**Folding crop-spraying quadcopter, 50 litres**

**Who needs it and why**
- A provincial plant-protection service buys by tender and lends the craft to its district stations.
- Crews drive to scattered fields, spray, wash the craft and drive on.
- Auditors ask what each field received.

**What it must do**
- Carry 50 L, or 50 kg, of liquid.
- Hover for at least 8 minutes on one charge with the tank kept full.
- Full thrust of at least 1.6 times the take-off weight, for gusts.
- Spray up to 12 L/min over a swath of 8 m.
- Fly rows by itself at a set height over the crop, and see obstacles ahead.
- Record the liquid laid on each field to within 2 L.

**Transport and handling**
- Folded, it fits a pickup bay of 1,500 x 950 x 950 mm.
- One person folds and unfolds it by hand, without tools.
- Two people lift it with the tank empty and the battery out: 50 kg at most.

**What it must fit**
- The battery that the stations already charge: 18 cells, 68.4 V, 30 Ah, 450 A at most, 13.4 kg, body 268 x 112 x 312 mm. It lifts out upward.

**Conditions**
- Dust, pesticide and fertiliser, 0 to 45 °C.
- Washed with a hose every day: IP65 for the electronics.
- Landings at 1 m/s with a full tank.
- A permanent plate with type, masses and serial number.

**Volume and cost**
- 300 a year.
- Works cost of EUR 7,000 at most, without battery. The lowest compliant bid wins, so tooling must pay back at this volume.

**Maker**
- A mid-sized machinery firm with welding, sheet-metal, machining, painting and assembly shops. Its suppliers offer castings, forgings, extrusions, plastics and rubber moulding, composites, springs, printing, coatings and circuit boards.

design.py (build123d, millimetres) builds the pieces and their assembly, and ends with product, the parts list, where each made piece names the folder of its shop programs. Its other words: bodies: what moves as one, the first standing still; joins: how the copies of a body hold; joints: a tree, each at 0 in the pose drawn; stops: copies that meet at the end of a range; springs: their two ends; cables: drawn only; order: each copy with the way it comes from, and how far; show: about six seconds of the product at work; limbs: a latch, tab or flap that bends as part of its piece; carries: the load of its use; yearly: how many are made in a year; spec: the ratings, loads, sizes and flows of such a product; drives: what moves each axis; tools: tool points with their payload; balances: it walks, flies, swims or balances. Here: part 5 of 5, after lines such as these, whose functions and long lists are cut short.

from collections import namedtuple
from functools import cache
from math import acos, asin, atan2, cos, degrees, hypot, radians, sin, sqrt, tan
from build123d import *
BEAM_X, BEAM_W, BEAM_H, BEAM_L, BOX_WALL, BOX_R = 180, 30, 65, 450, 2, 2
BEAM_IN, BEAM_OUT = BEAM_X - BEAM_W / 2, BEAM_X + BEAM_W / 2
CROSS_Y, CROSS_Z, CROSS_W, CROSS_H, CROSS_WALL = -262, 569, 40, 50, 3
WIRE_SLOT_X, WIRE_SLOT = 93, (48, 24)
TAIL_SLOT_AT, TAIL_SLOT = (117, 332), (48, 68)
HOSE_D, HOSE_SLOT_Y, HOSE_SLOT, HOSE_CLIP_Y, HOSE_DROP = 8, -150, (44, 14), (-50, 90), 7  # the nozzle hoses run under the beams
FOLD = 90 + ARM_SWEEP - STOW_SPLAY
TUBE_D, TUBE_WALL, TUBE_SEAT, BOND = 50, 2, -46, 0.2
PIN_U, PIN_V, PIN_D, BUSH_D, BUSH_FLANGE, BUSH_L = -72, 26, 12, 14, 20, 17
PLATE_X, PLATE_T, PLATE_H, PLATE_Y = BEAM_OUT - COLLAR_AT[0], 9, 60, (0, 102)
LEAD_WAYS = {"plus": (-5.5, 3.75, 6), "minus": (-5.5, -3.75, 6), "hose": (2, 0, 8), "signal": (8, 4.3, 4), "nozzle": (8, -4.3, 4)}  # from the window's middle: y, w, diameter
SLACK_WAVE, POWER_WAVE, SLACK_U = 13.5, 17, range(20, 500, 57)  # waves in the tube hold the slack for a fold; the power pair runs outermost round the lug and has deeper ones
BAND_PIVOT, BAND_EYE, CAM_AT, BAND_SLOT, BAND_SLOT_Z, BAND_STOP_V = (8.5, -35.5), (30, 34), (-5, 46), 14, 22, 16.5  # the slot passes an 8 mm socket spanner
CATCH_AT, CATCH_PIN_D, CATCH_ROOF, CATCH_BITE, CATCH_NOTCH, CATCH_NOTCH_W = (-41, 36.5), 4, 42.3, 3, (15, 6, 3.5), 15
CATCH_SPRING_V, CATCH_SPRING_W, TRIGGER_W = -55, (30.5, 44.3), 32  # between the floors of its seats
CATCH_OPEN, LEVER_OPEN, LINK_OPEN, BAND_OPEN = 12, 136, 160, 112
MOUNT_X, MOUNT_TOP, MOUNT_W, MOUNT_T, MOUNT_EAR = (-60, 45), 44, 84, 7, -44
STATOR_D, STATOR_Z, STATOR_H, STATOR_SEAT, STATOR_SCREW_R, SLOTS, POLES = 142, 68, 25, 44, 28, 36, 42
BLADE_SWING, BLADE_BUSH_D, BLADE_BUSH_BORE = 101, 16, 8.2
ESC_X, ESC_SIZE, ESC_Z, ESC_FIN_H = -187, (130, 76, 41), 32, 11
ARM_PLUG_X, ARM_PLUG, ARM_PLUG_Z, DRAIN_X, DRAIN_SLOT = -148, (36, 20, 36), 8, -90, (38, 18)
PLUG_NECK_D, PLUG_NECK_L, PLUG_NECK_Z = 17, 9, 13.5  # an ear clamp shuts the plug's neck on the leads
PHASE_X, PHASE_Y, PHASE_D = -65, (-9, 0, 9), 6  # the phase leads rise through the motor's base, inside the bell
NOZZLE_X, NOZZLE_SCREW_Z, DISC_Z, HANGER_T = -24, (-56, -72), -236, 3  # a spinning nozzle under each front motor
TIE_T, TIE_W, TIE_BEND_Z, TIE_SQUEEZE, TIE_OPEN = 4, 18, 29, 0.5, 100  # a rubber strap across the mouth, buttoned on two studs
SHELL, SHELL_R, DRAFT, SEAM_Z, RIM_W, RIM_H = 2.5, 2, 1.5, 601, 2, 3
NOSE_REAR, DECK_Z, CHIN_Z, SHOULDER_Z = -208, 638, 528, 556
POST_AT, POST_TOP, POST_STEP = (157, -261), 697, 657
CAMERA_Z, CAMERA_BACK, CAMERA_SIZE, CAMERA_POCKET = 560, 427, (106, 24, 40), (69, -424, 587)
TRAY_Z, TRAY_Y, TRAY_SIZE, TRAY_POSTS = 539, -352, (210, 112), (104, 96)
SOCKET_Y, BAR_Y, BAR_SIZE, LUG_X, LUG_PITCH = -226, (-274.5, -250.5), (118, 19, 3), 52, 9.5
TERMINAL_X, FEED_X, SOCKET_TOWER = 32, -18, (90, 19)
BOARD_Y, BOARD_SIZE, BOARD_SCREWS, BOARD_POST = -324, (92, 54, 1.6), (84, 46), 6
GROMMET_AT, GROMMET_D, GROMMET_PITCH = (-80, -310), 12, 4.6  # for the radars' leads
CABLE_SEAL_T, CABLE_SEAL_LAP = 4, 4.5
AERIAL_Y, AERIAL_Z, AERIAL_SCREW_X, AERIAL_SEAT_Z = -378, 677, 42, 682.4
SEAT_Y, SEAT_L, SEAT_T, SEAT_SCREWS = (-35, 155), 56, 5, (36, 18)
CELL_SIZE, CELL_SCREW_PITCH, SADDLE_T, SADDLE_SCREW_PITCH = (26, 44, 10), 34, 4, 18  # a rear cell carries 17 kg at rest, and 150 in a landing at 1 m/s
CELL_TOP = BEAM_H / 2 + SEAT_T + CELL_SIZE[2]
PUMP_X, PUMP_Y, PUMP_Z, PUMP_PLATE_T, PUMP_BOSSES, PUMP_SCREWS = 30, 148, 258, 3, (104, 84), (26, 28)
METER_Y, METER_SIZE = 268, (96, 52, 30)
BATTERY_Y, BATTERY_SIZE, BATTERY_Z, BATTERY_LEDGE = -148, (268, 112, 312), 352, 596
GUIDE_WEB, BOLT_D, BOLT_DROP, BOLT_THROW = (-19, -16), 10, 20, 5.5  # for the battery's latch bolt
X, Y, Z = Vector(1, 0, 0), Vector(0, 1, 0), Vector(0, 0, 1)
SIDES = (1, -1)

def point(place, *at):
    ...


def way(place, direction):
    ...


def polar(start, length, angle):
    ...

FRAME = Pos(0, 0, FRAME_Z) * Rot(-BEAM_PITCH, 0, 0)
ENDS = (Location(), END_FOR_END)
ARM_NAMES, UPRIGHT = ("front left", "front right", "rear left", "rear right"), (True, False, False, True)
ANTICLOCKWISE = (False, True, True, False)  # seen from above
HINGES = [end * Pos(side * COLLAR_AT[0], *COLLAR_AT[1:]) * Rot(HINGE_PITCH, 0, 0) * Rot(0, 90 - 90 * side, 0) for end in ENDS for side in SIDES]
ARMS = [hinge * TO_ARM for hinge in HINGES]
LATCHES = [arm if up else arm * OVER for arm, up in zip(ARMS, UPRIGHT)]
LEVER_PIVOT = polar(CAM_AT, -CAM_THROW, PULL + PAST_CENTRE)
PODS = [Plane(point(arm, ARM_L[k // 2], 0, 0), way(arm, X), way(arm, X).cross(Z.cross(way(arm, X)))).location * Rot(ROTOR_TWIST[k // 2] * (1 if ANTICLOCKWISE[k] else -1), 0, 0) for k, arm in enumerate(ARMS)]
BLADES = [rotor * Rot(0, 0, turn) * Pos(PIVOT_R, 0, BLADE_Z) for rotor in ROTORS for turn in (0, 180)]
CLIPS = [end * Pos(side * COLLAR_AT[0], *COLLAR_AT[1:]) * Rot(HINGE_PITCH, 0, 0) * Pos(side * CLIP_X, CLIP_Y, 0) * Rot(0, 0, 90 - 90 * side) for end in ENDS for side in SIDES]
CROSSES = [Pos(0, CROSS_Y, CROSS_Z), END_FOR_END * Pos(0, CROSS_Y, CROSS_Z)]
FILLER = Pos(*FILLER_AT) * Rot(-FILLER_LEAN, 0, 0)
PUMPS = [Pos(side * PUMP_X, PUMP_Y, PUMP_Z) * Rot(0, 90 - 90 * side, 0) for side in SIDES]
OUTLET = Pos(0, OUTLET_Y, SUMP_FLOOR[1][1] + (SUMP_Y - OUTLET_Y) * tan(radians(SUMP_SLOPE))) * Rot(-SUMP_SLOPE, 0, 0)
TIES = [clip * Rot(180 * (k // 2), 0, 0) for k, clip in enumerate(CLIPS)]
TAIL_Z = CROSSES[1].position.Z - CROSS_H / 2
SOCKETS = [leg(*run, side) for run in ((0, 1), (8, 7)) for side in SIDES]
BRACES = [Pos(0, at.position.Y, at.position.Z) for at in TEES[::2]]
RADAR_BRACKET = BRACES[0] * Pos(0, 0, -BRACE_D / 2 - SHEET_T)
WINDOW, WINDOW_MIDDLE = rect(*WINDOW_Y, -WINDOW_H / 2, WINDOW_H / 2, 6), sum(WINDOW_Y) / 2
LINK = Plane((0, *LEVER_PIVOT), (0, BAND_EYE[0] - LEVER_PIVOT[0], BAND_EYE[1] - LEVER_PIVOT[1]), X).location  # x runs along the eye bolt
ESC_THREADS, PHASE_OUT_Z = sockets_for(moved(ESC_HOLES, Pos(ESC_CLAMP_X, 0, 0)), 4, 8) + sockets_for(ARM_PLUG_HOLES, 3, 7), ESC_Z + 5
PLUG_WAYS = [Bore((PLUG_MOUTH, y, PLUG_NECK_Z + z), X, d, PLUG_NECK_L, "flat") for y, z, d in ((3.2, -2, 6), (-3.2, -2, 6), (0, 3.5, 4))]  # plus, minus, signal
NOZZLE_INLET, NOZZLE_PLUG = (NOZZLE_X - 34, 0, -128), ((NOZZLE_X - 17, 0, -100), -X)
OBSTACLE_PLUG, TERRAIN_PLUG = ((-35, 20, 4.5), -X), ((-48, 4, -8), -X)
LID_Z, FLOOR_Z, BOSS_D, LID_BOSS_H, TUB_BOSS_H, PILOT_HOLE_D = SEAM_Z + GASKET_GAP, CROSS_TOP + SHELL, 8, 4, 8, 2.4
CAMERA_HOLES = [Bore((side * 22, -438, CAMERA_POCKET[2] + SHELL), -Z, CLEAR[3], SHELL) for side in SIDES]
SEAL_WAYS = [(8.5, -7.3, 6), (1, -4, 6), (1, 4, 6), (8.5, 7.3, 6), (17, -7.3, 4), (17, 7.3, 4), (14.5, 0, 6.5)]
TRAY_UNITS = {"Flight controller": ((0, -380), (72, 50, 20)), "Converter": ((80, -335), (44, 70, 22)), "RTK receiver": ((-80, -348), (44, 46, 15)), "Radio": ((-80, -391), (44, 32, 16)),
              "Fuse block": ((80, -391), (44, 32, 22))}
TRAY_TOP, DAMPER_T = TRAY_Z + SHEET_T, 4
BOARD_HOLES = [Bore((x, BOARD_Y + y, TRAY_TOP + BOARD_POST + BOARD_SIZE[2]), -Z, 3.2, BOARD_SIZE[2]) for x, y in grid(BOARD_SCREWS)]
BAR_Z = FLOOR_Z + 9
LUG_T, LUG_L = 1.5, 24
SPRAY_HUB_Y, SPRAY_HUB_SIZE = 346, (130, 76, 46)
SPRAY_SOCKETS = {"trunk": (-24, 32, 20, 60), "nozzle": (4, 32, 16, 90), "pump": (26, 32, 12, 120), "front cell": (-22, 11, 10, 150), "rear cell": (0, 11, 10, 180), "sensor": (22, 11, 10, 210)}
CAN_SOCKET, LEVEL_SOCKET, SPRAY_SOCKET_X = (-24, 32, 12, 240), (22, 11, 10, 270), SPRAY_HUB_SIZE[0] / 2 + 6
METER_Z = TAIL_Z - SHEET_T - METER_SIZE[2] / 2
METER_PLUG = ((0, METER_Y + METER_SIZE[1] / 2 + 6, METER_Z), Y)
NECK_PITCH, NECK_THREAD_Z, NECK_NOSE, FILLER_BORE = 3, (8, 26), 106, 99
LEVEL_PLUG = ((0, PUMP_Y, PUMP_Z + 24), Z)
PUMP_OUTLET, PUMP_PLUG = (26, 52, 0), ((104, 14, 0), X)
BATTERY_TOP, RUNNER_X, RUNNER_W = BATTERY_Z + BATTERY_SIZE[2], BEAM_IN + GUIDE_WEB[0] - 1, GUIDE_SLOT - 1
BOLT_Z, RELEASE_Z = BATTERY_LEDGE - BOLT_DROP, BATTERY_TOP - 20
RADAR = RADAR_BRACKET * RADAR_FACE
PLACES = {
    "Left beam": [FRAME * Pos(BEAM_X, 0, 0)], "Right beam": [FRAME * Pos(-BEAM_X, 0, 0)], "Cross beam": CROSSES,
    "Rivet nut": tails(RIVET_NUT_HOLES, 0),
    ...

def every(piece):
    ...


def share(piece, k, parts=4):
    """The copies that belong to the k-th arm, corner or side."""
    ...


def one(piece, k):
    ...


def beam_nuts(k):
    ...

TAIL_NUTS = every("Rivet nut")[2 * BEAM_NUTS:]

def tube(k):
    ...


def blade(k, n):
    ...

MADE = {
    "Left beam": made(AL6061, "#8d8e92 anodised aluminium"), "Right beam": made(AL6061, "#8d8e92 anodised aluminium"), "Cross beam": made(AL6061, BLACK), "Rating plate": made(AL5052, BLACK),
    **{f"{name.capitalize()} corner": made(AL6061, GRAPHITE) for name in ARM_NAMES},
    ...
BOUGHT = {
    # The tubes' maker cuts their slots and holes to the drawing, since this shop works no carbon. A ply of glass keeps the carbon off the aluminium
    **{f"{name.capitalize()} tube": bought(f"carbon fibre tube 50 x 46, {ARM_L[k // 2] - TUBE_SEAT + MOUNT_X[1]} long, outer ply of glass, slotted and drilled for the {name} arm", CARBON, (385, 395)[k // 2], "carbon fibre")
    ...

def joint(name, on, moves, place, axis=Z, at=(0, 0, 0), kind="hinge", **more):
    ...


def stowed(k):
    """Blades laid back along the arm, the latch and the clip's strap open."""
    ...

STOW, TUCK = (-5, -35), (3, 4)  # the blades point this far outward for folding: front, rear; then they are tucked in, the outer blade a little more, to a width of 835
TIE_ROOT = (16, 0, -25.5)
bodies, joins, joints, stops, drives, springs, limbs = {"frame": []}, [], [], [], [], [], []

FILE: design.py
for k, arm in enumerate(ARM_NAMES):
    base, root, band, rubber, lever, catch, spring, strap = (one(piece, k) for piece in ("Hinge base", "Arm root", "Latch band", "Band liner", "Latch lever", "Latch catch", "Catch spring", "Clip strap"))
    pins, corner_block = share("Latch pin", k), f"{arm.capitalize()} corner-1"
    bodies[f"{arm} arm"] = [tube(k)] + [c for piece in ("Arm root", "Tube rivet", "Hinge pin", "Hinge washer", "Hinge nut", "Motor mount", "Mount screw", "Mount dowel", "Controller clamp", "Pinch screw",
                                                      "Speed controller", "Arm plug", "Controller screw", "Motor base", "Motor screw", "Motor stator", "Stator screw", "Bearing outer ring", "Motor guard",
                                                      "Guard sleeve", "Guard washer", "Guard screw", "Plug screw", "Plug clamp", "Root bushing", "Tube sleeve") for c in share(piece, k)]
    bodies[f"{arm} rotor"] = [c for piece in ("Motor shaft", "Bearing inner ring", "Bearing spacer", "Rotor cap", "Magnet ring", "Motor cover", "Cover screw", "Blade hub", "Hub screw", "Shaft washer", "Shaft nut",
                                              "Blade bush", "Friction washer", "Disc spring", "Blade strap", "Blade bolt") for c in share(piece, k)]
    bodies.update({f"{arm} band": [band, rubber], f"{arm} link": [one(piece, k) for piece in ("Latch link", "Latch barrel", "Link nut", "Link thin nut")],
                   f"{arm} lever": [lever, pins[1], one("Catch pin", k), spring], f"{arm} catch": [catch], **{f"{arm} blade {n + 1}": [blade(k, n), share("Blade sleeve", k)[n]] for n in (0, 1)}})
    joins += [[tube(k), root, "glue"], *[[c, wall, "crimp"] for c in share("Tube rivet", k) for wall in (root, tube(k))],
              [one("Motor mount", k), tube(k), "clamp"], [one("Mount dowel", k), one("Motor mount", k), "press"], [one("Controller clamp", k), tube(k), "clamp"],
              [one("Plug clamp", k), one("Arm plug", k), "clamp"], [one("Magnet ring", k), one("Rotor cap", k), "glue"], [one("Tube sleeve", k), tube(k), "glue"],
              [one("Lead guide", k), base, "glue"], [one("Root bushing", k), root, "snap"], *[[c, blade(k, n), "glue"] for n, c in enumerate(share("Blade sleeve", k))],
              [pins[0], base, "press"], [pins[1], lever, "press"], [one("Catch pin", k), lever, "press"], [rubber, band, "glue"],
              [one("Clip liner", k), one("Stowage clip", k), "glue"], [strap, one("Stowage clip", k), "snap"], *[[c, corner_block, "press"] for c in share("Hinge dowel", k)],
              *[[c, base, "press"] for c in share("Hinge bush", k)], *[[c, one("Motor base", k), "press"] for c in share("Bearing outer ring", k)],
              [one("Brace tee", k), ("Front brace-1", "Rear brace-1")[k // 2], "glue"], *[[c, one("Skid", k % 2), "clamp"] for c in (one("Brace tee", k), one("Brace cap", k), *share("Foot pad", k))],
              ["Tank-1", one("Tank saddle", k), "rests"]]
    first = {**stowed(k + 2), f"{ARM_NAMES[k + 2]} fold": FOLD} if k < 2 else {}
    joints += [joint(f"{arm} fold", "frame", f"{arm} arm", ARMS[k], Z, (PIN_U, PIN_V, 0), range=[0, FOLD], holds_by=[rubber, root], after={**first, **stowed(k)}),
               joint(f"{arm} rotor", f"{arm} arm", f"{arm} rotor", PODS[k], Z if ANTICLOCKWISE[k] else -Z),
               *[joint(f"{arm} blade {n + 1}", f"{arm} rotor", f"{arm} blade {n + 1}", BLADES[2 * k + n], range=[-BLADE_SWING, BLADE_SWING], holds_by=[share("Friction washer", k)[2 * n + 1], blade(k, n)]) for n in (0, 1)],
               joint(f"{arm} band", "frame", f"{arm} band", LATCHES[k], -X, (0, *BAND_PIVOT), range=[0, BAND_OPEN], holds_by=[lever, base], after={f"{arm} lever": LEVER_OPEN, f"{arm} link": LINK_OPEN}),
               joint(f"{arm} link", f"{arm} band", f"{arm} link", LATCHES[k], -X, (0, *BAND_EYE), range=[0, LINK_OPEN], holds_by=[lever, base], after={f"{arm} lever": LEVER_OPEN}),
               joint(f"{arm} lever", f"{arm} link", f"{arm} lever", LATCHES[k], -X, (0, *LEVER_PIVOT), range=[0, LEVER_OPEN], holds_by=[catch, base], after={f"{arm} catch": CATCH_OPEN}),
               joint(f"{arm} catch", f"{arm} lever", f"{arm} catch", LATCHES[k], -X, (0, *CATCH_AT), range=[0, CATCH_OPEN])]
    stops += [{"joint": f"{arm} fold", "at": 0, "between": [root, base]}, {"joint": f"{arm} fold", "at": FOLD, "between": [one("Tube sleeve", k), one("Clip liner", k)]},
              {"joint": f"{arm} band", "at": 0, "between": [rubber, root]}, {"joint": f"{arm} lever", "at": 0, "between": [lever, base]},
              *[{"joint": f"{arm} catch", "at": angle, "between": [catch, lever]} for angle in (0, CATCH_OPEN)]]
    springs.append({"copy": spring, **{end: [f"{arm} {body}", list(point(LATCHES[k], 0, CATCH_SPRING_V, w))] for end, body, w in zip(("from", "to"), ("catch", "lever"), CATCH_SPRING_W)}})
    limbs.append({"name": f"{arm} strap", "of": strap, "box": [[0, -TIE_W, TIE_ROOT[2]], [TUBE_D, TIE_W, TUBE_D]], "at": list(point(TIES[k], TIE_ROOT)), "axis": list(way(TIES[k], Y)), "range": [0, TIE_OPEN]})
    drives.append({"joint": f"{arm} rotor", "by": [one("Motor stator", k), one("Magnet ring", k)], "rated": 17, "peak": 31, "speed": 14400})
for k, side in enumerate(("left", "right")):
    bodies[f"{ARM_NAMES[k]} arm"] += [c for piece in ("Nozzle hanger", "Hanger bolt", "Hanger nut", "Nozzle body", "Tube edging") for c in share(piece, k, 2)]
    bodies.update({f"{side} disc": [one("Spray disc", k)], f"{side} impeller": [one("Pump impeller", k)]})
    joints += [joint(f"{side} disc", f"{ARM_NAMES[k]} arm", f"{side} disc", PODS[k], Z, (NOZZLE_X, 0, DISC_Z)), joint(f"{side} pump", "frame", f"{side} impeller", PUMPS[k], X)]
    drives += [{"joint": f"{side} disc", "by": [one("Nozzle body", k), one("Spray disc", k)], "rated": 0.2, "peak": 0.3, "speed": 90000},
               {"joint": f"{side} pump", "by": [one("Pump case", k), one("Pump impeller", k)], "rated": 0.15, "peak": 0.3, "speed": 54000}]
    beam = f"{side.capitalize()} beam-1"
    joins += [*[[c, beam, "crimp"] for c in beam_nuts(k)], [TAIL_NUTS[k], "Cross beam-2", "crimp"], [one("Antenna", k), "Nose lid-1", "glue"], [one("Hose edging", k), beam, "press"],
              *[[c, beam, "snap"] for c in share("Hose clip", k, 2)], [one("Tube edging", k), tube(k), "press"], [one("Tray edging", k), "Tail tray-1", "press"],
              *[[c, one("Cross beam", k), "press"] for c in share("Cable edging", k, 2)], [one("Cable seal", k), "Nose tub-1", "glue"], [one("Ear clamp", k), "Suction hose-1", "clamp"],
              *[[one("Bleed hose", k), c, "clamp"] for c in (one("Bleed elbow", k), one("Return fitting", k))], *[[c, one("Bleed hose", k), "clamp"] for c in share("Bleed clamp", k, 2)]]
bodies.update({"cap": ["Tank cap-1", "Cap seal-1", "Vent-1"], "battery": ["Battery-1", "Battery handle-1", *every("Handle screw")], "battery latch": ["Battery latch-1"]})

joints += [joint("cap", "frame", "cap", FILLER, kind="screw", pitch=NECK_PITCH, range=[0, 3720], comes_out=True),
           joint("battery", "frame", "battery", Pos(0, BATTERY_Y, BATTERY_LEDGE), kind="slide", range=[0, 130], comes_out=True, holds_by=["Battery latch-1", "Battery guide-2"], after={"battery latch": BOLT_THROW}),
           joint("battery latch", "battery", "battery latch", Pos(-RUNNER_X, BATTERY_Y, BOLT_Z), X, kind="slide", range=[0, BOLT_THROW])]
stops += [{"joint": "battery", "at": 0, "between": ["Battery-1", "Battery guide-1"]}, *[{"joint": "battery latch", "at": end, "between": ["Battery latch-1", "Battery-1"]} for end in (0, BOLT_THROW)]]
joins += [*[[c, "Tank-1", "weld"] for c in ("Filler neck-1", "Outlet fitting-1", *every("Tank boss"), *every("Return fitting"))], *[["Suction hose-1", c, "clamp"] for c in ("Outlet fitting-1", "Suction tee-1")],
          ["Cap seal-1", "Tank cap-1", "press"], ["Vent-1", "Tank cap-1", "snap"], ["Damper pad-1", "Avionics tray-1", "glue"], ["Flight controller-1", "Damper pad-1", "glue"],
          ["Nose gasket-1", "Nose tub-1", "glue"], ["Socket gasket-1", "Battery socket-1", "glue"], ["Grille membrane-1", "Nose tub-1", "glue"],
          *[[c, wall, "crimp"] for c in every("Plate rivet") for wall in ("Rating plate-1", "Right beam-1")], ["Grommet-1", "Nose tub-1", "press"], *[[c, "Avionics tray-1", "press"] for c in ["Grommet-2", *every("Standoff")]]]


# ---- Order of assembly
def put(copies, direction=None, travel=60):
    copies = [copies] if isinstance(copies, str) else copies
    return {"put": copies, **({"from": list(direction), "travel": travel} if direction is not None else {})}


def drive(piece, copies=None, travel=30, sense=1):
    """Steps for fasteners, which come along their own axes; those that are parallel go in together."""
    steps = {}
    for name, place in zip(every(piece), PLACES[piece]):
        if copies is None or name in copies:
            direction = way(place, Z) * sense
            steps.setdefault(tuple(round(v, 4) + 0 for v in direction), put([], direction, travel))["put"].append(name)
    return list(steps.values())


def group(name, *steps):
    return {"group": name, "steps": list(steps)}


def side_steps(k):
    name = ("Left", "Right")[k]
    return [put(f"{name} beam-1"), *drive("Rivet nut", beam_nuts(k), 15, -1), put([one("Hose edging", k), *share("Hose clip", k, 2)], way(FRAME, -Z), 10),
            put(f"Front {name.lower()} corner-1", way(FRAME, -Y), 50), put(f"Rear {name.lower()} corner-1", way(FRAME, Y), 50),
            *drive("Beam screw", share("Beam screw", k) + share("Beam screw", k + 2))]


def skid_steps(k):
    steps = [put(one("Skid", k))]
    for n in (k, k + 2):
        top, bottom = share("Foot pad", n)
        steps += [put(one("Leg socket", n), way(SOCKETS[n], Z)), *drive("Leg bolt", [one("Leg bolt", n)], 50), *drive("Leg nut", [one("Leg nut", n)]),
                  put(bottom, -Z, 30), put(top, Z, 30), *drive("Pad screw", share("Pad screw", n)), *drive("Pad nut", share("Pad nut", n))]
    return steps


def arm_steps(k):
    arm, up, out = ARM_NAMES[k], way(PODS[k], Z), way(PODS[k], X)
    own = lambda piece, travel=30, sense=1: drive(piece, share(piece, k), travel, sense)
    (low, high), washers = zip(share("Bearing inner ring", k), share("Bearing outer ring", k)), share("Friction washer", k)
    motor = group(f"{arm} motor", put(one("Motor base", k)), put(list(low), -up, 30), put(one("Bearing spacer", k), up, 40), put(list(high), up, 20), put(one("Motor stator", k), up, 40), *own("Stator screw"),
                  put(one("Motor shaft", k), -up, 90), group(f"{arm} bell", put(one("Rotor cap", k)), put(one("Magnet ring", k), -up, 20)), put(f"@{arm} bell", up, 70),
                  put(one("Motor cover", k), up, 30), *own("Cover screw"), put(one("Blade hub", k), up, 30), *own("Hub screw"), *own("Shaft washer"), *own("Shaft nut"))
    steps = [put(tube(k)), put(one("Tube sleeve", k), -out, 140), put(one("Arm root", k), -out, 70), *own("Tube rivet", 20), put(one("Root bushing", k), -out, 50),
             put(one("Controller clamp", k), out, 280), put(one("Motor mount", k), out, 120), *own("Mount dowel", sense=-1), *own("Mount screw"), *[put(one("Tube edging", k), -up, 10)] * (k < 2),
             group(f"{arm} controller", put(one("Speed controller", k)), put(one("Arm plug", k), -up, 20), *own("Plug screw", 15), *own("Plug clamp", 15, -1)),
             put(f"@{arm} controller", up, 40), *own("Controller screw"), *own("Pinch screw"), motor, put(f"@{arm} motor", up, 30), *own("Motor screw"), put(one("Motor guard", k), -up, 130),
             *own("Guard sleeve", sense=-1), *own("Guard washer"), *own("Guard screw")]
    if k < 2:
        hangers, across = share("Nozzle hanger", k, 2), way(PODS[k], Y)
        steps += [put(hangers[0], -up, 30), *drive("Hanger bolt", share("Hanger bolt", k, 2)[:2], 40), put([one("Nozzle body", k), one("Spray disc", k)], across, 40),
                  *drive("Hanger bolt", share("Hanger bolt", k, 2)[2:], 40), put(hangers[1], across, 20), *drive("Hanger nut", share("Hanger nut", k, 2))]
    pins, latch, along, bolt = share("Latch pin", k), LATCHES[k], way(ARMS[k], X), way(LATCHES[k] * LINK, X)
    fitting = [group(f"{arm} arm", *steps), put(f"@{arm} arm", way(ARMS[k], Y), 90), *own("Hinge pin", 80), *own("Hinge washer"), *own("Hinge nut"),
               group(f"{arm} band", put(one("Latch band", k)), put(one("Band liner", k), way(latch, -Y), 30), put(one("Latch barrel", k), along, 30)), put(f"@{arm} band", way(latch, Y), 40), put(pins[0], along, 30),
               group(f"{arm} lever", put(one("Latch lever", k)), put(one("Latch link", k), bolt, 30), put(pins[1], along, 30), *own("Link thin nut", 20, -1)), put(f"@{arm} lever", -bolt, 70), *own("Link nut"),
               group(f"{arm} catch", put(one("Latch catch", k)), put(one("Catch spring", k), way(latch, Z), 10)),
               {"put": [f"@{arm} catch"], "path": [list(way(latch, Z * -2.2)), list(way(latch, Y * -50))]}, put(one("Catch pin", k), along, 30)]
    blades = [put(share("Blade bush", k), up, 30), put(washers[::2], up, 30)]
    for n, sleeve in enumerate(share("Blade sleeve", k)):
        blades += [group(f"{arm} blade {n + 1}", put(blade(k, n)), put(sleeve, up, 20)), put(f"@{arm} blade {n + 1}", up, 30)]
    blades += [put(washers[1::2], up, 30), put(share("Disc spring", k), up, 30), put(one("Blade strap", k), up, 30), *own("Blade bolt", 40)]
    return fitting, blades


order = [*side_steps(0), put(every("Cross beam"), -X, 40), group("right side", *side_steps(1), put("Rating plate-1", -X, 10), *drive("Plate rivet", travel=15)), put("@right side", -X, 40), *drive("Cross screw"),
         *drive("Rivet nut", TAIL_NUTS, 15, -1), *drive("Cable edging", travel=10),
         group("tail tray", put("Tail tray-1"), put(every("Tray edging"), Z, 10), put("Spray hub-1", Z), put("Flow meter-1", -Z), *drive("Tail unit screw")), put("@tail tray", -Z), *drive("Tail tray screw"),
         group("left skid", *skid_steps(0)), put("@left skid", -Z), *drive("Socket screw", share("Socket screw", 0) + share("Socket screw", 2)),
         group("front brace", put("Front brace-1"), put("Brace tee-1", X), put("Brace tee-2", -X),
               group("radars", put("Radar bracket-1"), put("Terrain radar-1", -Z), *drive("Radar screw", share("Radar screw", 0, 2)), put("Obstacle radar-1", way(RADAR, Z)), *drive("Radar screw", share("Radar screw", 1, 2))),
               put("@radars", -Y, 60), *drive("Radar bolt", travel=40), *drive("Radar nut")), put("@front brace", -X, 30),
         group("rear brace", put("Rear brace-1"), put("Brace tee-3", X), put("Brace tee-4", -X)), put("@rear brace", -X, 30),
         group("right skid", *skid_steps(1)), put("@right skid", -X), *drive("Socket screw", share("Socket screw", 1) + share("Socket screw", 3)),
         *[put(one("Brace cap", k), X * SIDES[k % 2], 30) for k in range(4)], *drive("Tee screw"),
         put(every("Battery guide"), Z, 120), *drive("Guide screw")]
for k, arm in enumerate(ARM_NAMES):
    outward = X * SIDES[k % 2]
    order += [*drive("Hinge dowel", share("Hinge dowel", k), 15), group(f"{arm} hinge", put(one("Hinge base", k)), *drive("Hinge bush", share("Hinge bush", k), 15), put(one("Lead guide", k), outward, 45)),
              put(f"@{arm} hinge", outward), *drive("Hinge screw", share("Hinge screw", k)),
              group(f"{arm} clip", put(one("Stowage clip", k)), put(one("Clip liner", k), way(CLIPS[k], Y), 30)), put(f"@{arm} clip", outward), *drive("Clip screw", share("Clip screw", k)),
              put(one("Clip strap", k), outward, 20), group(f"{arm} seat", put(one("Tank seat", k)), put(one("Weighing cell", k), way(FRAME, Z)), *drive("Cell screw", share("Cell screw", k)),
                    put(one("Tank saddle", k), way(FRAME, Z)), *drive("Saddle screw", share("Saddle screw", k))), put(f"@{arm} seat", way(FRAME, Z)),
              *drive("Seat screw", share("Seat screw", k)), *arm_steps(k)[0]]
order += [group("nose", put("Nose tub-1"), put(["Grommet-1", "Grille membrane-1", *every("Cable seal")], Z, 10),
                group("tray", put("Avionics tray-1"), put("Grommet-2", Z, 10), put(every("Standoff"), -Z, 15), put(["Converter-1", "RTK receiver-1", "Radio-1", "Fuse block-1", "Damper pad-1"], Z), *drive("Unit screw"), put("Flight controller-1", Z),
                      put("Hub board-1", Z), *drive("Board screw")), put("@tray", Z, 80), *drive("Tray screw"),
                put(["Camera-1", "Camera lens-1", *every("Headlamp")], -Y), *drive("Camera screw"), put("Battery socket-1", Z), *drive("Battery socket screw"),
                put(every("Bus bar"), Z), *drive("Terminal screw"), put(every("Cable lug"), Z), *drive("Lug screw")),
          put("@nose", Z, 120), *drive("Nose screw"), *drive("Socket foot screw", travel=60), put(["Nose gasket-1", "Socket gasket-1"], Z), group("lid", put("Nose lid-1"), put([*every("Antenna"), "Radio aerial-1"], -Z, 100), *drive("Aerial screw")), put("@lid", Z), *drive("Lid screw"),
          put("Tail cover-1", Z), *drive("Tail cover screw"),
          group("pumps", put("Suction tee-1"), *[put([one("Pump case", k), one("Pump impeller", k)], X * side, 30) for k, side in enumerate(SIDES)], put("Pump plate-1", -Y, 30), *drive("Pump screw"), *drive("Drain plug", travel=10),
                group("suction hose", put("Suction hose-1"), *drive("Ear clamp", travel=15, sense=-1)), put("@suction hose", -Z, 30)),
          group("tank", put("Tank-1"), put("Filler neck-1", way(FILLER, Z), 15), put("Outlet fitting-1", way(OUTLET, -Z), 15), *drive("Tank boss", travel=15), *drive("Return fitting", travel=15),
                put("@pumps", Y, 40), *drive("Pump plate screw"), *drive("Bleed elbow", travel=10),
                *[step for k, side in enumerate(("left", "right")) for step in (group(f"{side} bleed", put(one("Bleed hose", k)), *drive("Bleed clamp", share("Bleed clamp", k, 2), 10, -1)), put(f"@{side} bleed", Y, 20))]),
          {"put": ["@tank"], "path": [list(way(FRAME, Z) * 40), [0, 0, 420]]}, *drive("Tank bolt"),
          group("cap", put("Tank cap-1"), put("Cap seal-1", way(FILLER, -Z), 30), put("Vent-1", way(FILLER, Z), 20)), put("@cap", way(FILLER, Z), 40),
          *[step for k in range(4) for step in arm_steps(k)[1]],
          group("battery", put(["Battery-1", "Battery handle-1", "Battery latch-1"]), *drive("Handle screw")), {**put("@battery", Z, 420), "aside": {"Battery latch-1": [BOLT_THROW, 0, 0]}}]


# ---- Cables and hoses
def cable(d, finish, *stations):
    """Stations are (point, direction) on the frame, or (body, point, direction)."""
    return {"d": d, "finish": finish, "through": [[s[0] if len(s) > 2 else "frame", [round(v, 2) for v in Vector(s[-2])], [round(v, 3) for v in Vector(s[-1]).normalized()]] for s in stations]}


def via(place, at, direction, body="frame"):
    return body, point(place, at), way(place, Vector(direction))


def backward(stations):
    return [(*s[:-1], -Vector(s[-1])) for s in stations[::-1]]


def on_side(side, stations):
    return [(*s[:-2], *(Vector(side * v.X, v.Y, v.Z) for v in map(Vector, s[-2:]))) for s in stations]


def through_arm(k, lead, height):
    """Through this lead's way in the hinge's rubber guide and the root's bushing, and in waves along the tube."""
    body, up, (lane, rise, _) = f"{ARM_NAMES[k]} arm", 1 if UPRIGHT[k] else -1, LEAD_WAYS[lead]
    guide = [via(HINGES[k], (x, WINDOW_MIDDLE + lane, rise * up), X) for x in (PLATE_X + 3, PLATE_X + PLATE_T - 3)]
    depth = -POWER_WAVE if lead in ("plus", "minus") else SLACK_WAVE  # each starts on its own lane's side
    waves = [via(ARMS[k], (u, depth * (-1) ** n, height * up), X, body) for n, u in enumerate(SLACK_U)]
    return [*guide, via(ARMS[k], (TUBE_SEAT, lane, rise * up), X, body), *waves]


def along_beam(side, x, z):
    """From the front corner's channel to the rear one's."""
    return on_side(side, [via(FRAME, (x, y, z), Y) for y in (-200, 0, 200)])


def in_corner(k, x, z, lead):
    """Where a lead from the side beam turns outward to its way in this arm's guide."""
    (lane, rise, _), up, r = LEAD_WAYS[lead], 1 if UPRIGHT[k] else -1, BEAM_OUT + 6 - x
    y, level = (-243, 566.5) if lane > 4 else (-250, 569)  # the inner lanes turn sooner
    enters = [via(ENDS[k // 2], *s) for s in on_side(SIDES[k % 2], [((x - 3, y, level + z * SIDES[k // 2] * 0.4), (0, -1, 0.4))])]
    return [*enters, via(HINGES[k], (*polar((PLATE_X + 3, WINDOW_MIDDLE + lane + r), r, -135), (rise - SIDES[k // 2]) * up), (1, -1, 0.15 * SIDES[k // 2] * up))]


def out_of_nose(side, n, y, z):
    """Down through the n-th way of the cable seal, and along the cross beam into the corner's spigot."""
    way_x, way_y, _ = SEAL_WAYS[n]
    return on_side(side, [((WIRE_SLOT_X + way_x, CROSS_Y + way_y, FLOOR_Z + CABLE_SEAL_T / 2), (0.35, 0, -1)), ((BEAM_IN - 30, y, CROSS_Z + z), X)])


def to_rear(side, n, x, z):
    """From the nose round the front corner and down the side beam, in the lane x, z."""
    y = CROSS_Y - 2 - (x - BEAM_X + 6)
    return [*out_of_nose(side, n, y, z / 3 + 2), *on_side(side, [((x, -234, 561 + z * 0.5), (0.05, 1, -0.9))]), *along_beam(side, x, z)]


def to_arm(k, n, lead, height, x, z):
    """From the nose to the inside of an arm; x and z are the lane in the side beam, for the rear arms."""
    side, (lane, rise, _) = SIDES[k % 2], LEAD_WAYS[lead]
    y = CROSS_Y - 3.5 + lane
    across = on_side(side, [((BEAM_IN + 3, y, CROSS_Z + rise), X), ((BEAM_X + 3, y - 7, CROSS_Z + rise + 1), (1, -1, 0.1))])
    before = [*out_of_nose(side, n, y, rise), *across] if k < 2 else [*to_rear(side, n, x, z), *in_corner(k, x, z, lead)]
    return [*before, *through_arm(k, lead, height)]


def spray_plug(name):
    """Up through the tail tray into this socket on the spray hub's left side; the upper row's leads rise farther out."""
    y, z, *_ = SPRAY_SOCKETS[name]
    out, lean = (12, 0) if z > 20 else (-13, -0.5)
    return [((TAIL_SLOT_AT[0] + out, TAIL_SLOT_AT[1] + 0.8 * y, TAIL_Z - 1), (lean, 0.3, 1)), ((SPRAY_SOCKET_X, SPRAY_HUB_Y + y, TAIL_Z + z), -X)]


def to_spray_hub(side, name, x, z):
    """From the lane x, z in the side beam round the rear corner, and down through the cross beam."""
    y, level, n = -CROSS_Y + (x - BEAM_X) / 2 + 6, CROSSES[1].position.Z + z / 2, list(SPRAY_SOCKETS).index(name)
    return on_side(side, [((x + 1, 234, 437 + z * 0.5), (0, 1, -0.9)), ((BEAM_IN - 35, y, level), -X), ((WIRE_SLOT_X + 12 * n, y, TAIL_Z), (-0.1, 0.1, -1)),
                          ((WIRE_SLOT_X + 16 + 7 * n, 289 + 10 * n, TAIL_Z - 28 - 6 * n), (0.7 - 0.35 * n, 0.8, 0)), *spray_plug(name)])


def unit_plug(name, x=0):
    """Down into a socket of one of the units on the avionics tray."""
    (at_x, at_y), (_, width, height) = TRAY_UNITS[name]
    return (at_x + x, at_y + width / 2 - 6, TRAY_TOP + height + DAMPER_T * (name == "Flight controller") - 3), -Z


def hub_plug(name):
    """Up from one of the hub board's sockets."""
    x, y = HUB_SOCKETS[name]
    return [((x, BOARD_Y + y, BOARD_HOLES[0].at[2] + 5), Z)]


def arch(start, end):
    """A short lead from one upright socket to another."""
    a, b = Vector(start[0]), Vector(end[0])
    across = Vector(b.X - a.X, b.Y - a.Y)
    return cable(3, WIRE, (a, Z), ((a + b) / 2 + Z * min(across.length / 2 + 4, 36), across), (b, -Z))


def over_floor(side, n):
    """Above the lugs to the n-th way of the cable seal."""
    return on_side(side, [((WIRE_SLOT_X - 8, CROSS_Y - 24 + SEAL_WAYS[n][1], 624), (0.75, 0.65, 0.1))])


HUB_SOCKETS = {**{name: (14 * (n - 2), 20) for n, name in enumerate(("front right", "rear right", "motors", "rear left", "front left"))},
               **{name: (14 * (n - 2), -20) for n, name in enumerate(("RTK", "flight", "camera", "terrain", "battery"))}, "obstacle": (-39, -7), "spray": (-39, 8), "12 V": (41, 0)}
RED, WIRE, HOSE = "red rubber", "black rubber", "#e6e6e0 plastic"
LUG_Z = BAR_Z + BAR_SIZE[2] + 4.2
cables = []
for k, arm in enumerate(ARM_NAMES):
    side, pod, body = SIDES[k % 2], PODS[k], f"{arm} arm"
    to_plug = lambda n: [via(pod, Vector(PLUG_WAYS[n].at) + X * reach, X, body) for reach in (0, PLUG_NECK_L)]
    for n, (finish, bar_y) in enumerate(zip((RED, WIRE), BAR_Y)):
        lug = on_side(side, [((LUG_X + LUG_L - reach, bar_y + LUG_PITCH * (k // 2 - 0.5), LUG_Z), X) for reach in (8, 0)])
        cables.append(cable(6, finish, *lug, *to_arm(k, 2 * n + k // 2, ("plus", "minus")[n], 8 - 6.5 * n, 172 + 6.5 * n, -3), *to_plug(n)))
    cables.append(cable(4, WIRE, *hub_plug(arm), *over_floor(side, 4 + k // 2), *to_arm(k, 4 + k // 2, "signal", 13.5, 171, -9), *to_plug(2)))
    cables += [cable(PHASE_D, WIRE, *(via(pod, (x, y, z), along, body) for x, z, along in ((ESC_X + ESC_SIZE[0] / 2 - 6, PHASE_OUT_Z, X), (PHASE_X - 19, TUBE_D / 2 + 3.7, X), (PHASE_X, MOUNT_TOP + 3, Z),
                                                                                         (PHASE_X, STATOR_Z - 3, Z)))) for y in PHASE_Y]
for k, side in enumerate(SIDES):
    pod, body, under = PODS[k], f"{ARM_NAMES[k]} arm", -BEAM_H / 2 - HOSE_DROP
    down = lambda y: [via(pod, (-150, y, -8), X, body), via(pod, (DRAIN_X, y, 1 - TUBE_D / 2), (1, 0, -0.8), body)]
    meter = on_side(side, [((METER_SIZE[0] / 2 + 14, METER_Y - 8, METER_Z), X), ((135, 215, 392), (0.7, -0.7, 0.2)), *(via(FRAME, (BEAM_X, y, under), -Y) for y in (130, *HOSE_CLIP_Y[::-1], HOSE_SLOT_Y + 36)),
                           via(FRAME, (BEAM_X, HOSE_SLOT_Y, 1 - BEAM_H / 2), (0, -1, 1.1)), via(FRAME, (BEAM_X - 3, -192, 4), (0, -1, 0.1))])
    cables += [cable(HOSE_D, HOSE, *meter, *in_corner(k, BEAM_X - 4, 3, "hose"), *through_arm(k, "hose", -6.5), *down(-3), via(pod, NOZZLE_INLET, -Z, body)),
               cable(HOSE_D, HOSE, via(PUMPS[k], PUMP_OUTLET, Y), *on_side(side, [((40, 248, PUMP_Z + 40), (-0.3, 0.5, 1)), ((24, METER_Y - 8, METER_Z - METER_SIZE[2] / 2 - 14), Z)])),
               cable(3.5, WIRE, *backward(along_beam(side, 170.5, 4.5) + to_spray_hub(side, "nozzle", 170.5, 4.5)), *in_corner(k, 170.5, 4.5, "nozzle"), *through_arm(k, "nozzle", -14), *down(4.5),
                     via(pod, (-66, 8, -80), (0.3, 0, -1), body), via(pod, NOZZLE_PLUG[0], -NOZZLE_PLUG[1], body)),
               cable(4, WIRE, *backward(on_side(side, [((150, 200, 285), (0, 1, 0.7)), ((136, 315, 345), (-0.1, 1, 0.7)), *spray_plug("pump")])), via(PUMPS[k], PUMP_PLUG[0], -PUMP_PLUG[1])),
               cable(3, WIRE, *on_side(side, [((POST_AT[0], POST_AT[1], POST_TOP - SHELL - 56), -Z), ((135, -295, 618), (-0.6, -0.8, 0))]), ((-70 - 8 * side, -331, 590), -Z), unit_plug("RTK receiver", 6 * side - 6))]
    for n, y in enumerate(SEAT_Y):
        start = via(FRAME, (BEAM_X - 8, y + CELL_SIZE[1] / 2, CELL_TOP - 6), Y)
        inside = [via(FRAME, (BEAM_IN - 3 - 5 * n, y + 50, 36), (-0.2, 1, -0.4))] + [via(FRAME, (BEAM_IN - 3, station, 26 - 12 * (station > 100)), Y) for station in (45, 165)] * (n == 0)
        cables.append(cable(3, WIRE, *on_side(side, [start, *inside, ((140, 228, 425), (-0.3, 0.2, -1)), ((128 + 4 * n, 270, 384), (-0.2, 1, 0)), *spray_plug(("front cell", "rear cell")[n])])))
    # The spray hub's supply on the left, its CAN lead on the right
    feed = hub_plug("spray") if k else [*backward([unit_plug("Fuse block", 14)]), ((84, -330, 618), (-0.3, 1, 0.2))]
    cables.append(cable(6.5, WIRE, *feed, *over_floor(side, 6), *to_rear(side, 6, 178, -9.5), *to_spray_hub(side, "trunk", 178, -9.5)))
    # One pole from its bus bar to the fuse block
    lug = [((FEED_X + LUG_L - reach, BAR_Y[k], LUG_Z), X) for reach in (8, 0)]
    cables.append(cable(6, (RED, WIRE)[k], *lug, ((34 + 4 * k, BAR_Y[k] - 10, 624), (0.7, -0.7, 0.2)), ((58 + 9 * k, -330, 618), (0.2, -1, -0.2)), unit_plug("Fuse block", 12 * k - 12)))
radar_way = lambda y: [((-66, -312 + y, 580), (-1, 0, -0.3)), *(((GROMMET_AT[0], GROMMET_AT[1] + y, z), -Z) for z in (TRAY_Z + 8, CHIN_Z - 10)),
                       ((-150, -312 + y, 474), (-0.6, -0.5, -0.6)), ((-164, -358, 420), (0.2, -0.5, -1)), ((-135, -378 + y, 386), (1, 0, -0.3)), ((-110, -378 + y, 381), X)]
to_camera = lambda x: [((x * 8, -412, 612), (-x * 0.2, -1, 0)), ((x, CAMERA_HOLES[0].at[1], CAMERA_POCKET[2]), -Z)]
cables += [arch(unit_plug("Fuse block", 9.5), unit_plug("Converter", 12)), arch(unit_plug("Converter"), unit_plug("Flight controller", 24)), arch(unit_plug("Flight controller", -24), unit_plug("Radio", 12)),
           *[arch(*hub_plug(socket), unit_plug(*unit)) for socket, unit in (("12 V", ("Converter", -12)), ("flight", ("Flight controller", 12)), ("motors", ("Flight controller", 0)), ("RTK", ("RTK receiver", 12)))],
           cable(3, WIRE, *hub_plug("camera"), *to_camera(1.8)), cable(3, WIRE, *backward([unit_plug("Radio", 0)]), *to_camera(-1.8)),
           cable(3, WIRE, *backward([unit_plug("Radio", -12)]), ((-30, AERIAL_Y, AERIAL_Z - 8), Z)),
           cable(3, WIRE, *hub_plug("battery"), ((20, -300, 626), Y), ((20, SOCKET_Y - SOCKET_TOWER[1] / 2, 626), Y)),
           cable(3, WIRE, *hub_plug("obstacle"), *radar_way(GROMMET_PITCH / 2), via(RADAR, OBSTACLE_PLUG[0], -OBSTACLE_PLUG[1])),
           cable(3, WIRE, *hub_plug("terrain"), *radar_way(-GROMMET_PITCH / 2)[:-2], via(BRACES[0], (-135, 22, 12), (0.8, 0.2, -0.8)), via(BRACES[0], (-90, 12, -18), (1, -0.2, -0.1)),
                 via(RADAR_BRACKET, TERRAIN_PLUG[0], -TERRAIN_PLUG[1])),
           cable(3, WIRE, METER_PLUG, ((80, 340, 370), (1, 0.1, 0)), *spray_plug("sensor")),
           cable(3, WIRE, LEVEL_PLUG, ((0, 200, 335), (-0.1, 1, 0.1)), *on_side(-1, [((90, 320, 360), (0.6, 0.7, 0.4)), *spray_plug("sensor")]))]

SPRAYING = {**{f"{arm} rotor": 1440 for arm in ARM_NAMES}, **{f"{side} {what}": 2880 for side in ("left", "right") for what in ("disc", "pump")}}
THRUST = 480  # N at full throttle, 31 N m and 2,050 rpm; hover with a full tank takes 260 N, under 17 N m at 1,500 rpm
STOWING = {name: angle for k in range(4) for name, angle in stowed(k).items()}
product = {
    "name": "Folding 50-litre crop spraying quadcopter",
    "yearly": 300,
    "pieces": {**{name: {"folder": name.lower().replace(" ", "_"), **piece} for name, piece in MADE.items()}, **BOUGHT},
    "bodies": bodies, "joins": joins, "joints": joints, "stops": stops, "springs": springs, "limbs": limbs, "drives": drives, "order": order,
    "tools": [{"on": "Tank-1", "at": [0, 90, 520], "payload_kg": 50}],
    "carries": [{"on": ["Tank-1"], "newtons": 490}],
    "balances": True,
    # 68.4 V: battery, 450 A at most > its sunk contacts > the socket's blades > two bus bars. The handset stops the motors, and the battery's switch, or pulling it, isolates the craft.
    #   Each speed controller is set to draw 110 A at most (45 A in hover), and the flight controller stops the sprayers above 400 A: 4 x 110 + 2 = 442 A at any cell voltage. In flight the
    #   battery's protection only warns. Each controller has a 10 mm2 silicone pair and a signal lead (its own PWM line, and the motors' CAN bus) in one plug, and three plugged phase leads.
    #   No brakes or encoders. Bus bars > fuse block > 25 A fuse > 2 x 2.5 mm2 along the left beam > spray hub (20 A), whose CAN lead runs along the right beam. It drives both pumps, feeds
    #   each nozzle (driver built in, 7 A peak) by one lead with supply and speed signal, and reads the flow meter, the level switch and four weighing cells.
    # 12 V, 4 A: 5 A fuse > converter's first output > flight controller > radio, and nothing else. The camera's video lead goes to the radio, and the radio's coax to its aerial under the lid.
    # 12 V, 4 A: converter's second output > hub board > a fuse each for the camera with its lamps, either radar, the flight controller's second input, and the regulator.
    # 5 V, 0.5 A: that regulator > RTK receiver and its two antennas. Camera, radars, RTK, battery and spray hub share a second CAN bus, apart from the motors'.
    "cables": cables,
    # The arms are folded with the battery in, one side after the other, so that the craft stays on its feet
    "show": [{"move": SPRAYING, "seconds": 2.2, "steady": True},
             {"move": {name: angle + SPRAYING.get(name, 0) for name, angle in STOWING.items() if name.endswith(("rotor", "1", "2", "catch", "strap"))}, "seconds": 0.7},
             *[{"move": {f"{arm} {piece}": STOWING[f"{arm} {piece}"] for arm in ARM_NAMES}, "seconds": 0.2} for piece in ("lever", "link", "band")],
             *[{"move": {f"{ARM_NAMES[k]} fold": FOLD}, "seconds": 0.6} for k in (2, 0, 3, 1)],
             *[{"move": {f"{arm} {piece}": 0 for arm in ARM_NAMES for piece in pieces}, "seconds": 0.2} for pieces in (["band", "strap"], ["link"], ["lever"], ["catch"])],
             {"move": {**{f"{arm} rotor": SPRAYING[f"{arm} rotor"] + TUCK[0] for arm in ARM_NAMES},
                       **{f"{arm} blade {2 - k % 2}": -SIDES[k % 2] * (90 + TUCK[1]) for k, arm in enumerate(ARM_NAMES)}}, "seconds": 0.4}],
    "spec": {"size": [2730, 2785, 800], "grams": 52400,
             "volts": 68.4, "loads": [{"on": one("Motor base", k), "newtons": THRUST, "way": list(way(PODS[k], Z))} for k in (0, 2)],
             # The cap's valve lets air in as fast as the pumps draw and out at 20 mbar, so the tank bears that and its head of liquid. Past the pumps the liquid runs in the hoses, which are listed as cables
             "flows": [{"of": "water", "bar": 0.1, "in": [0, 0, 300], "out": list(point(pump, Vector(PUMP_OUTLET) - Y * 3)), "bore": 6} for pump in PUMPS]},
}
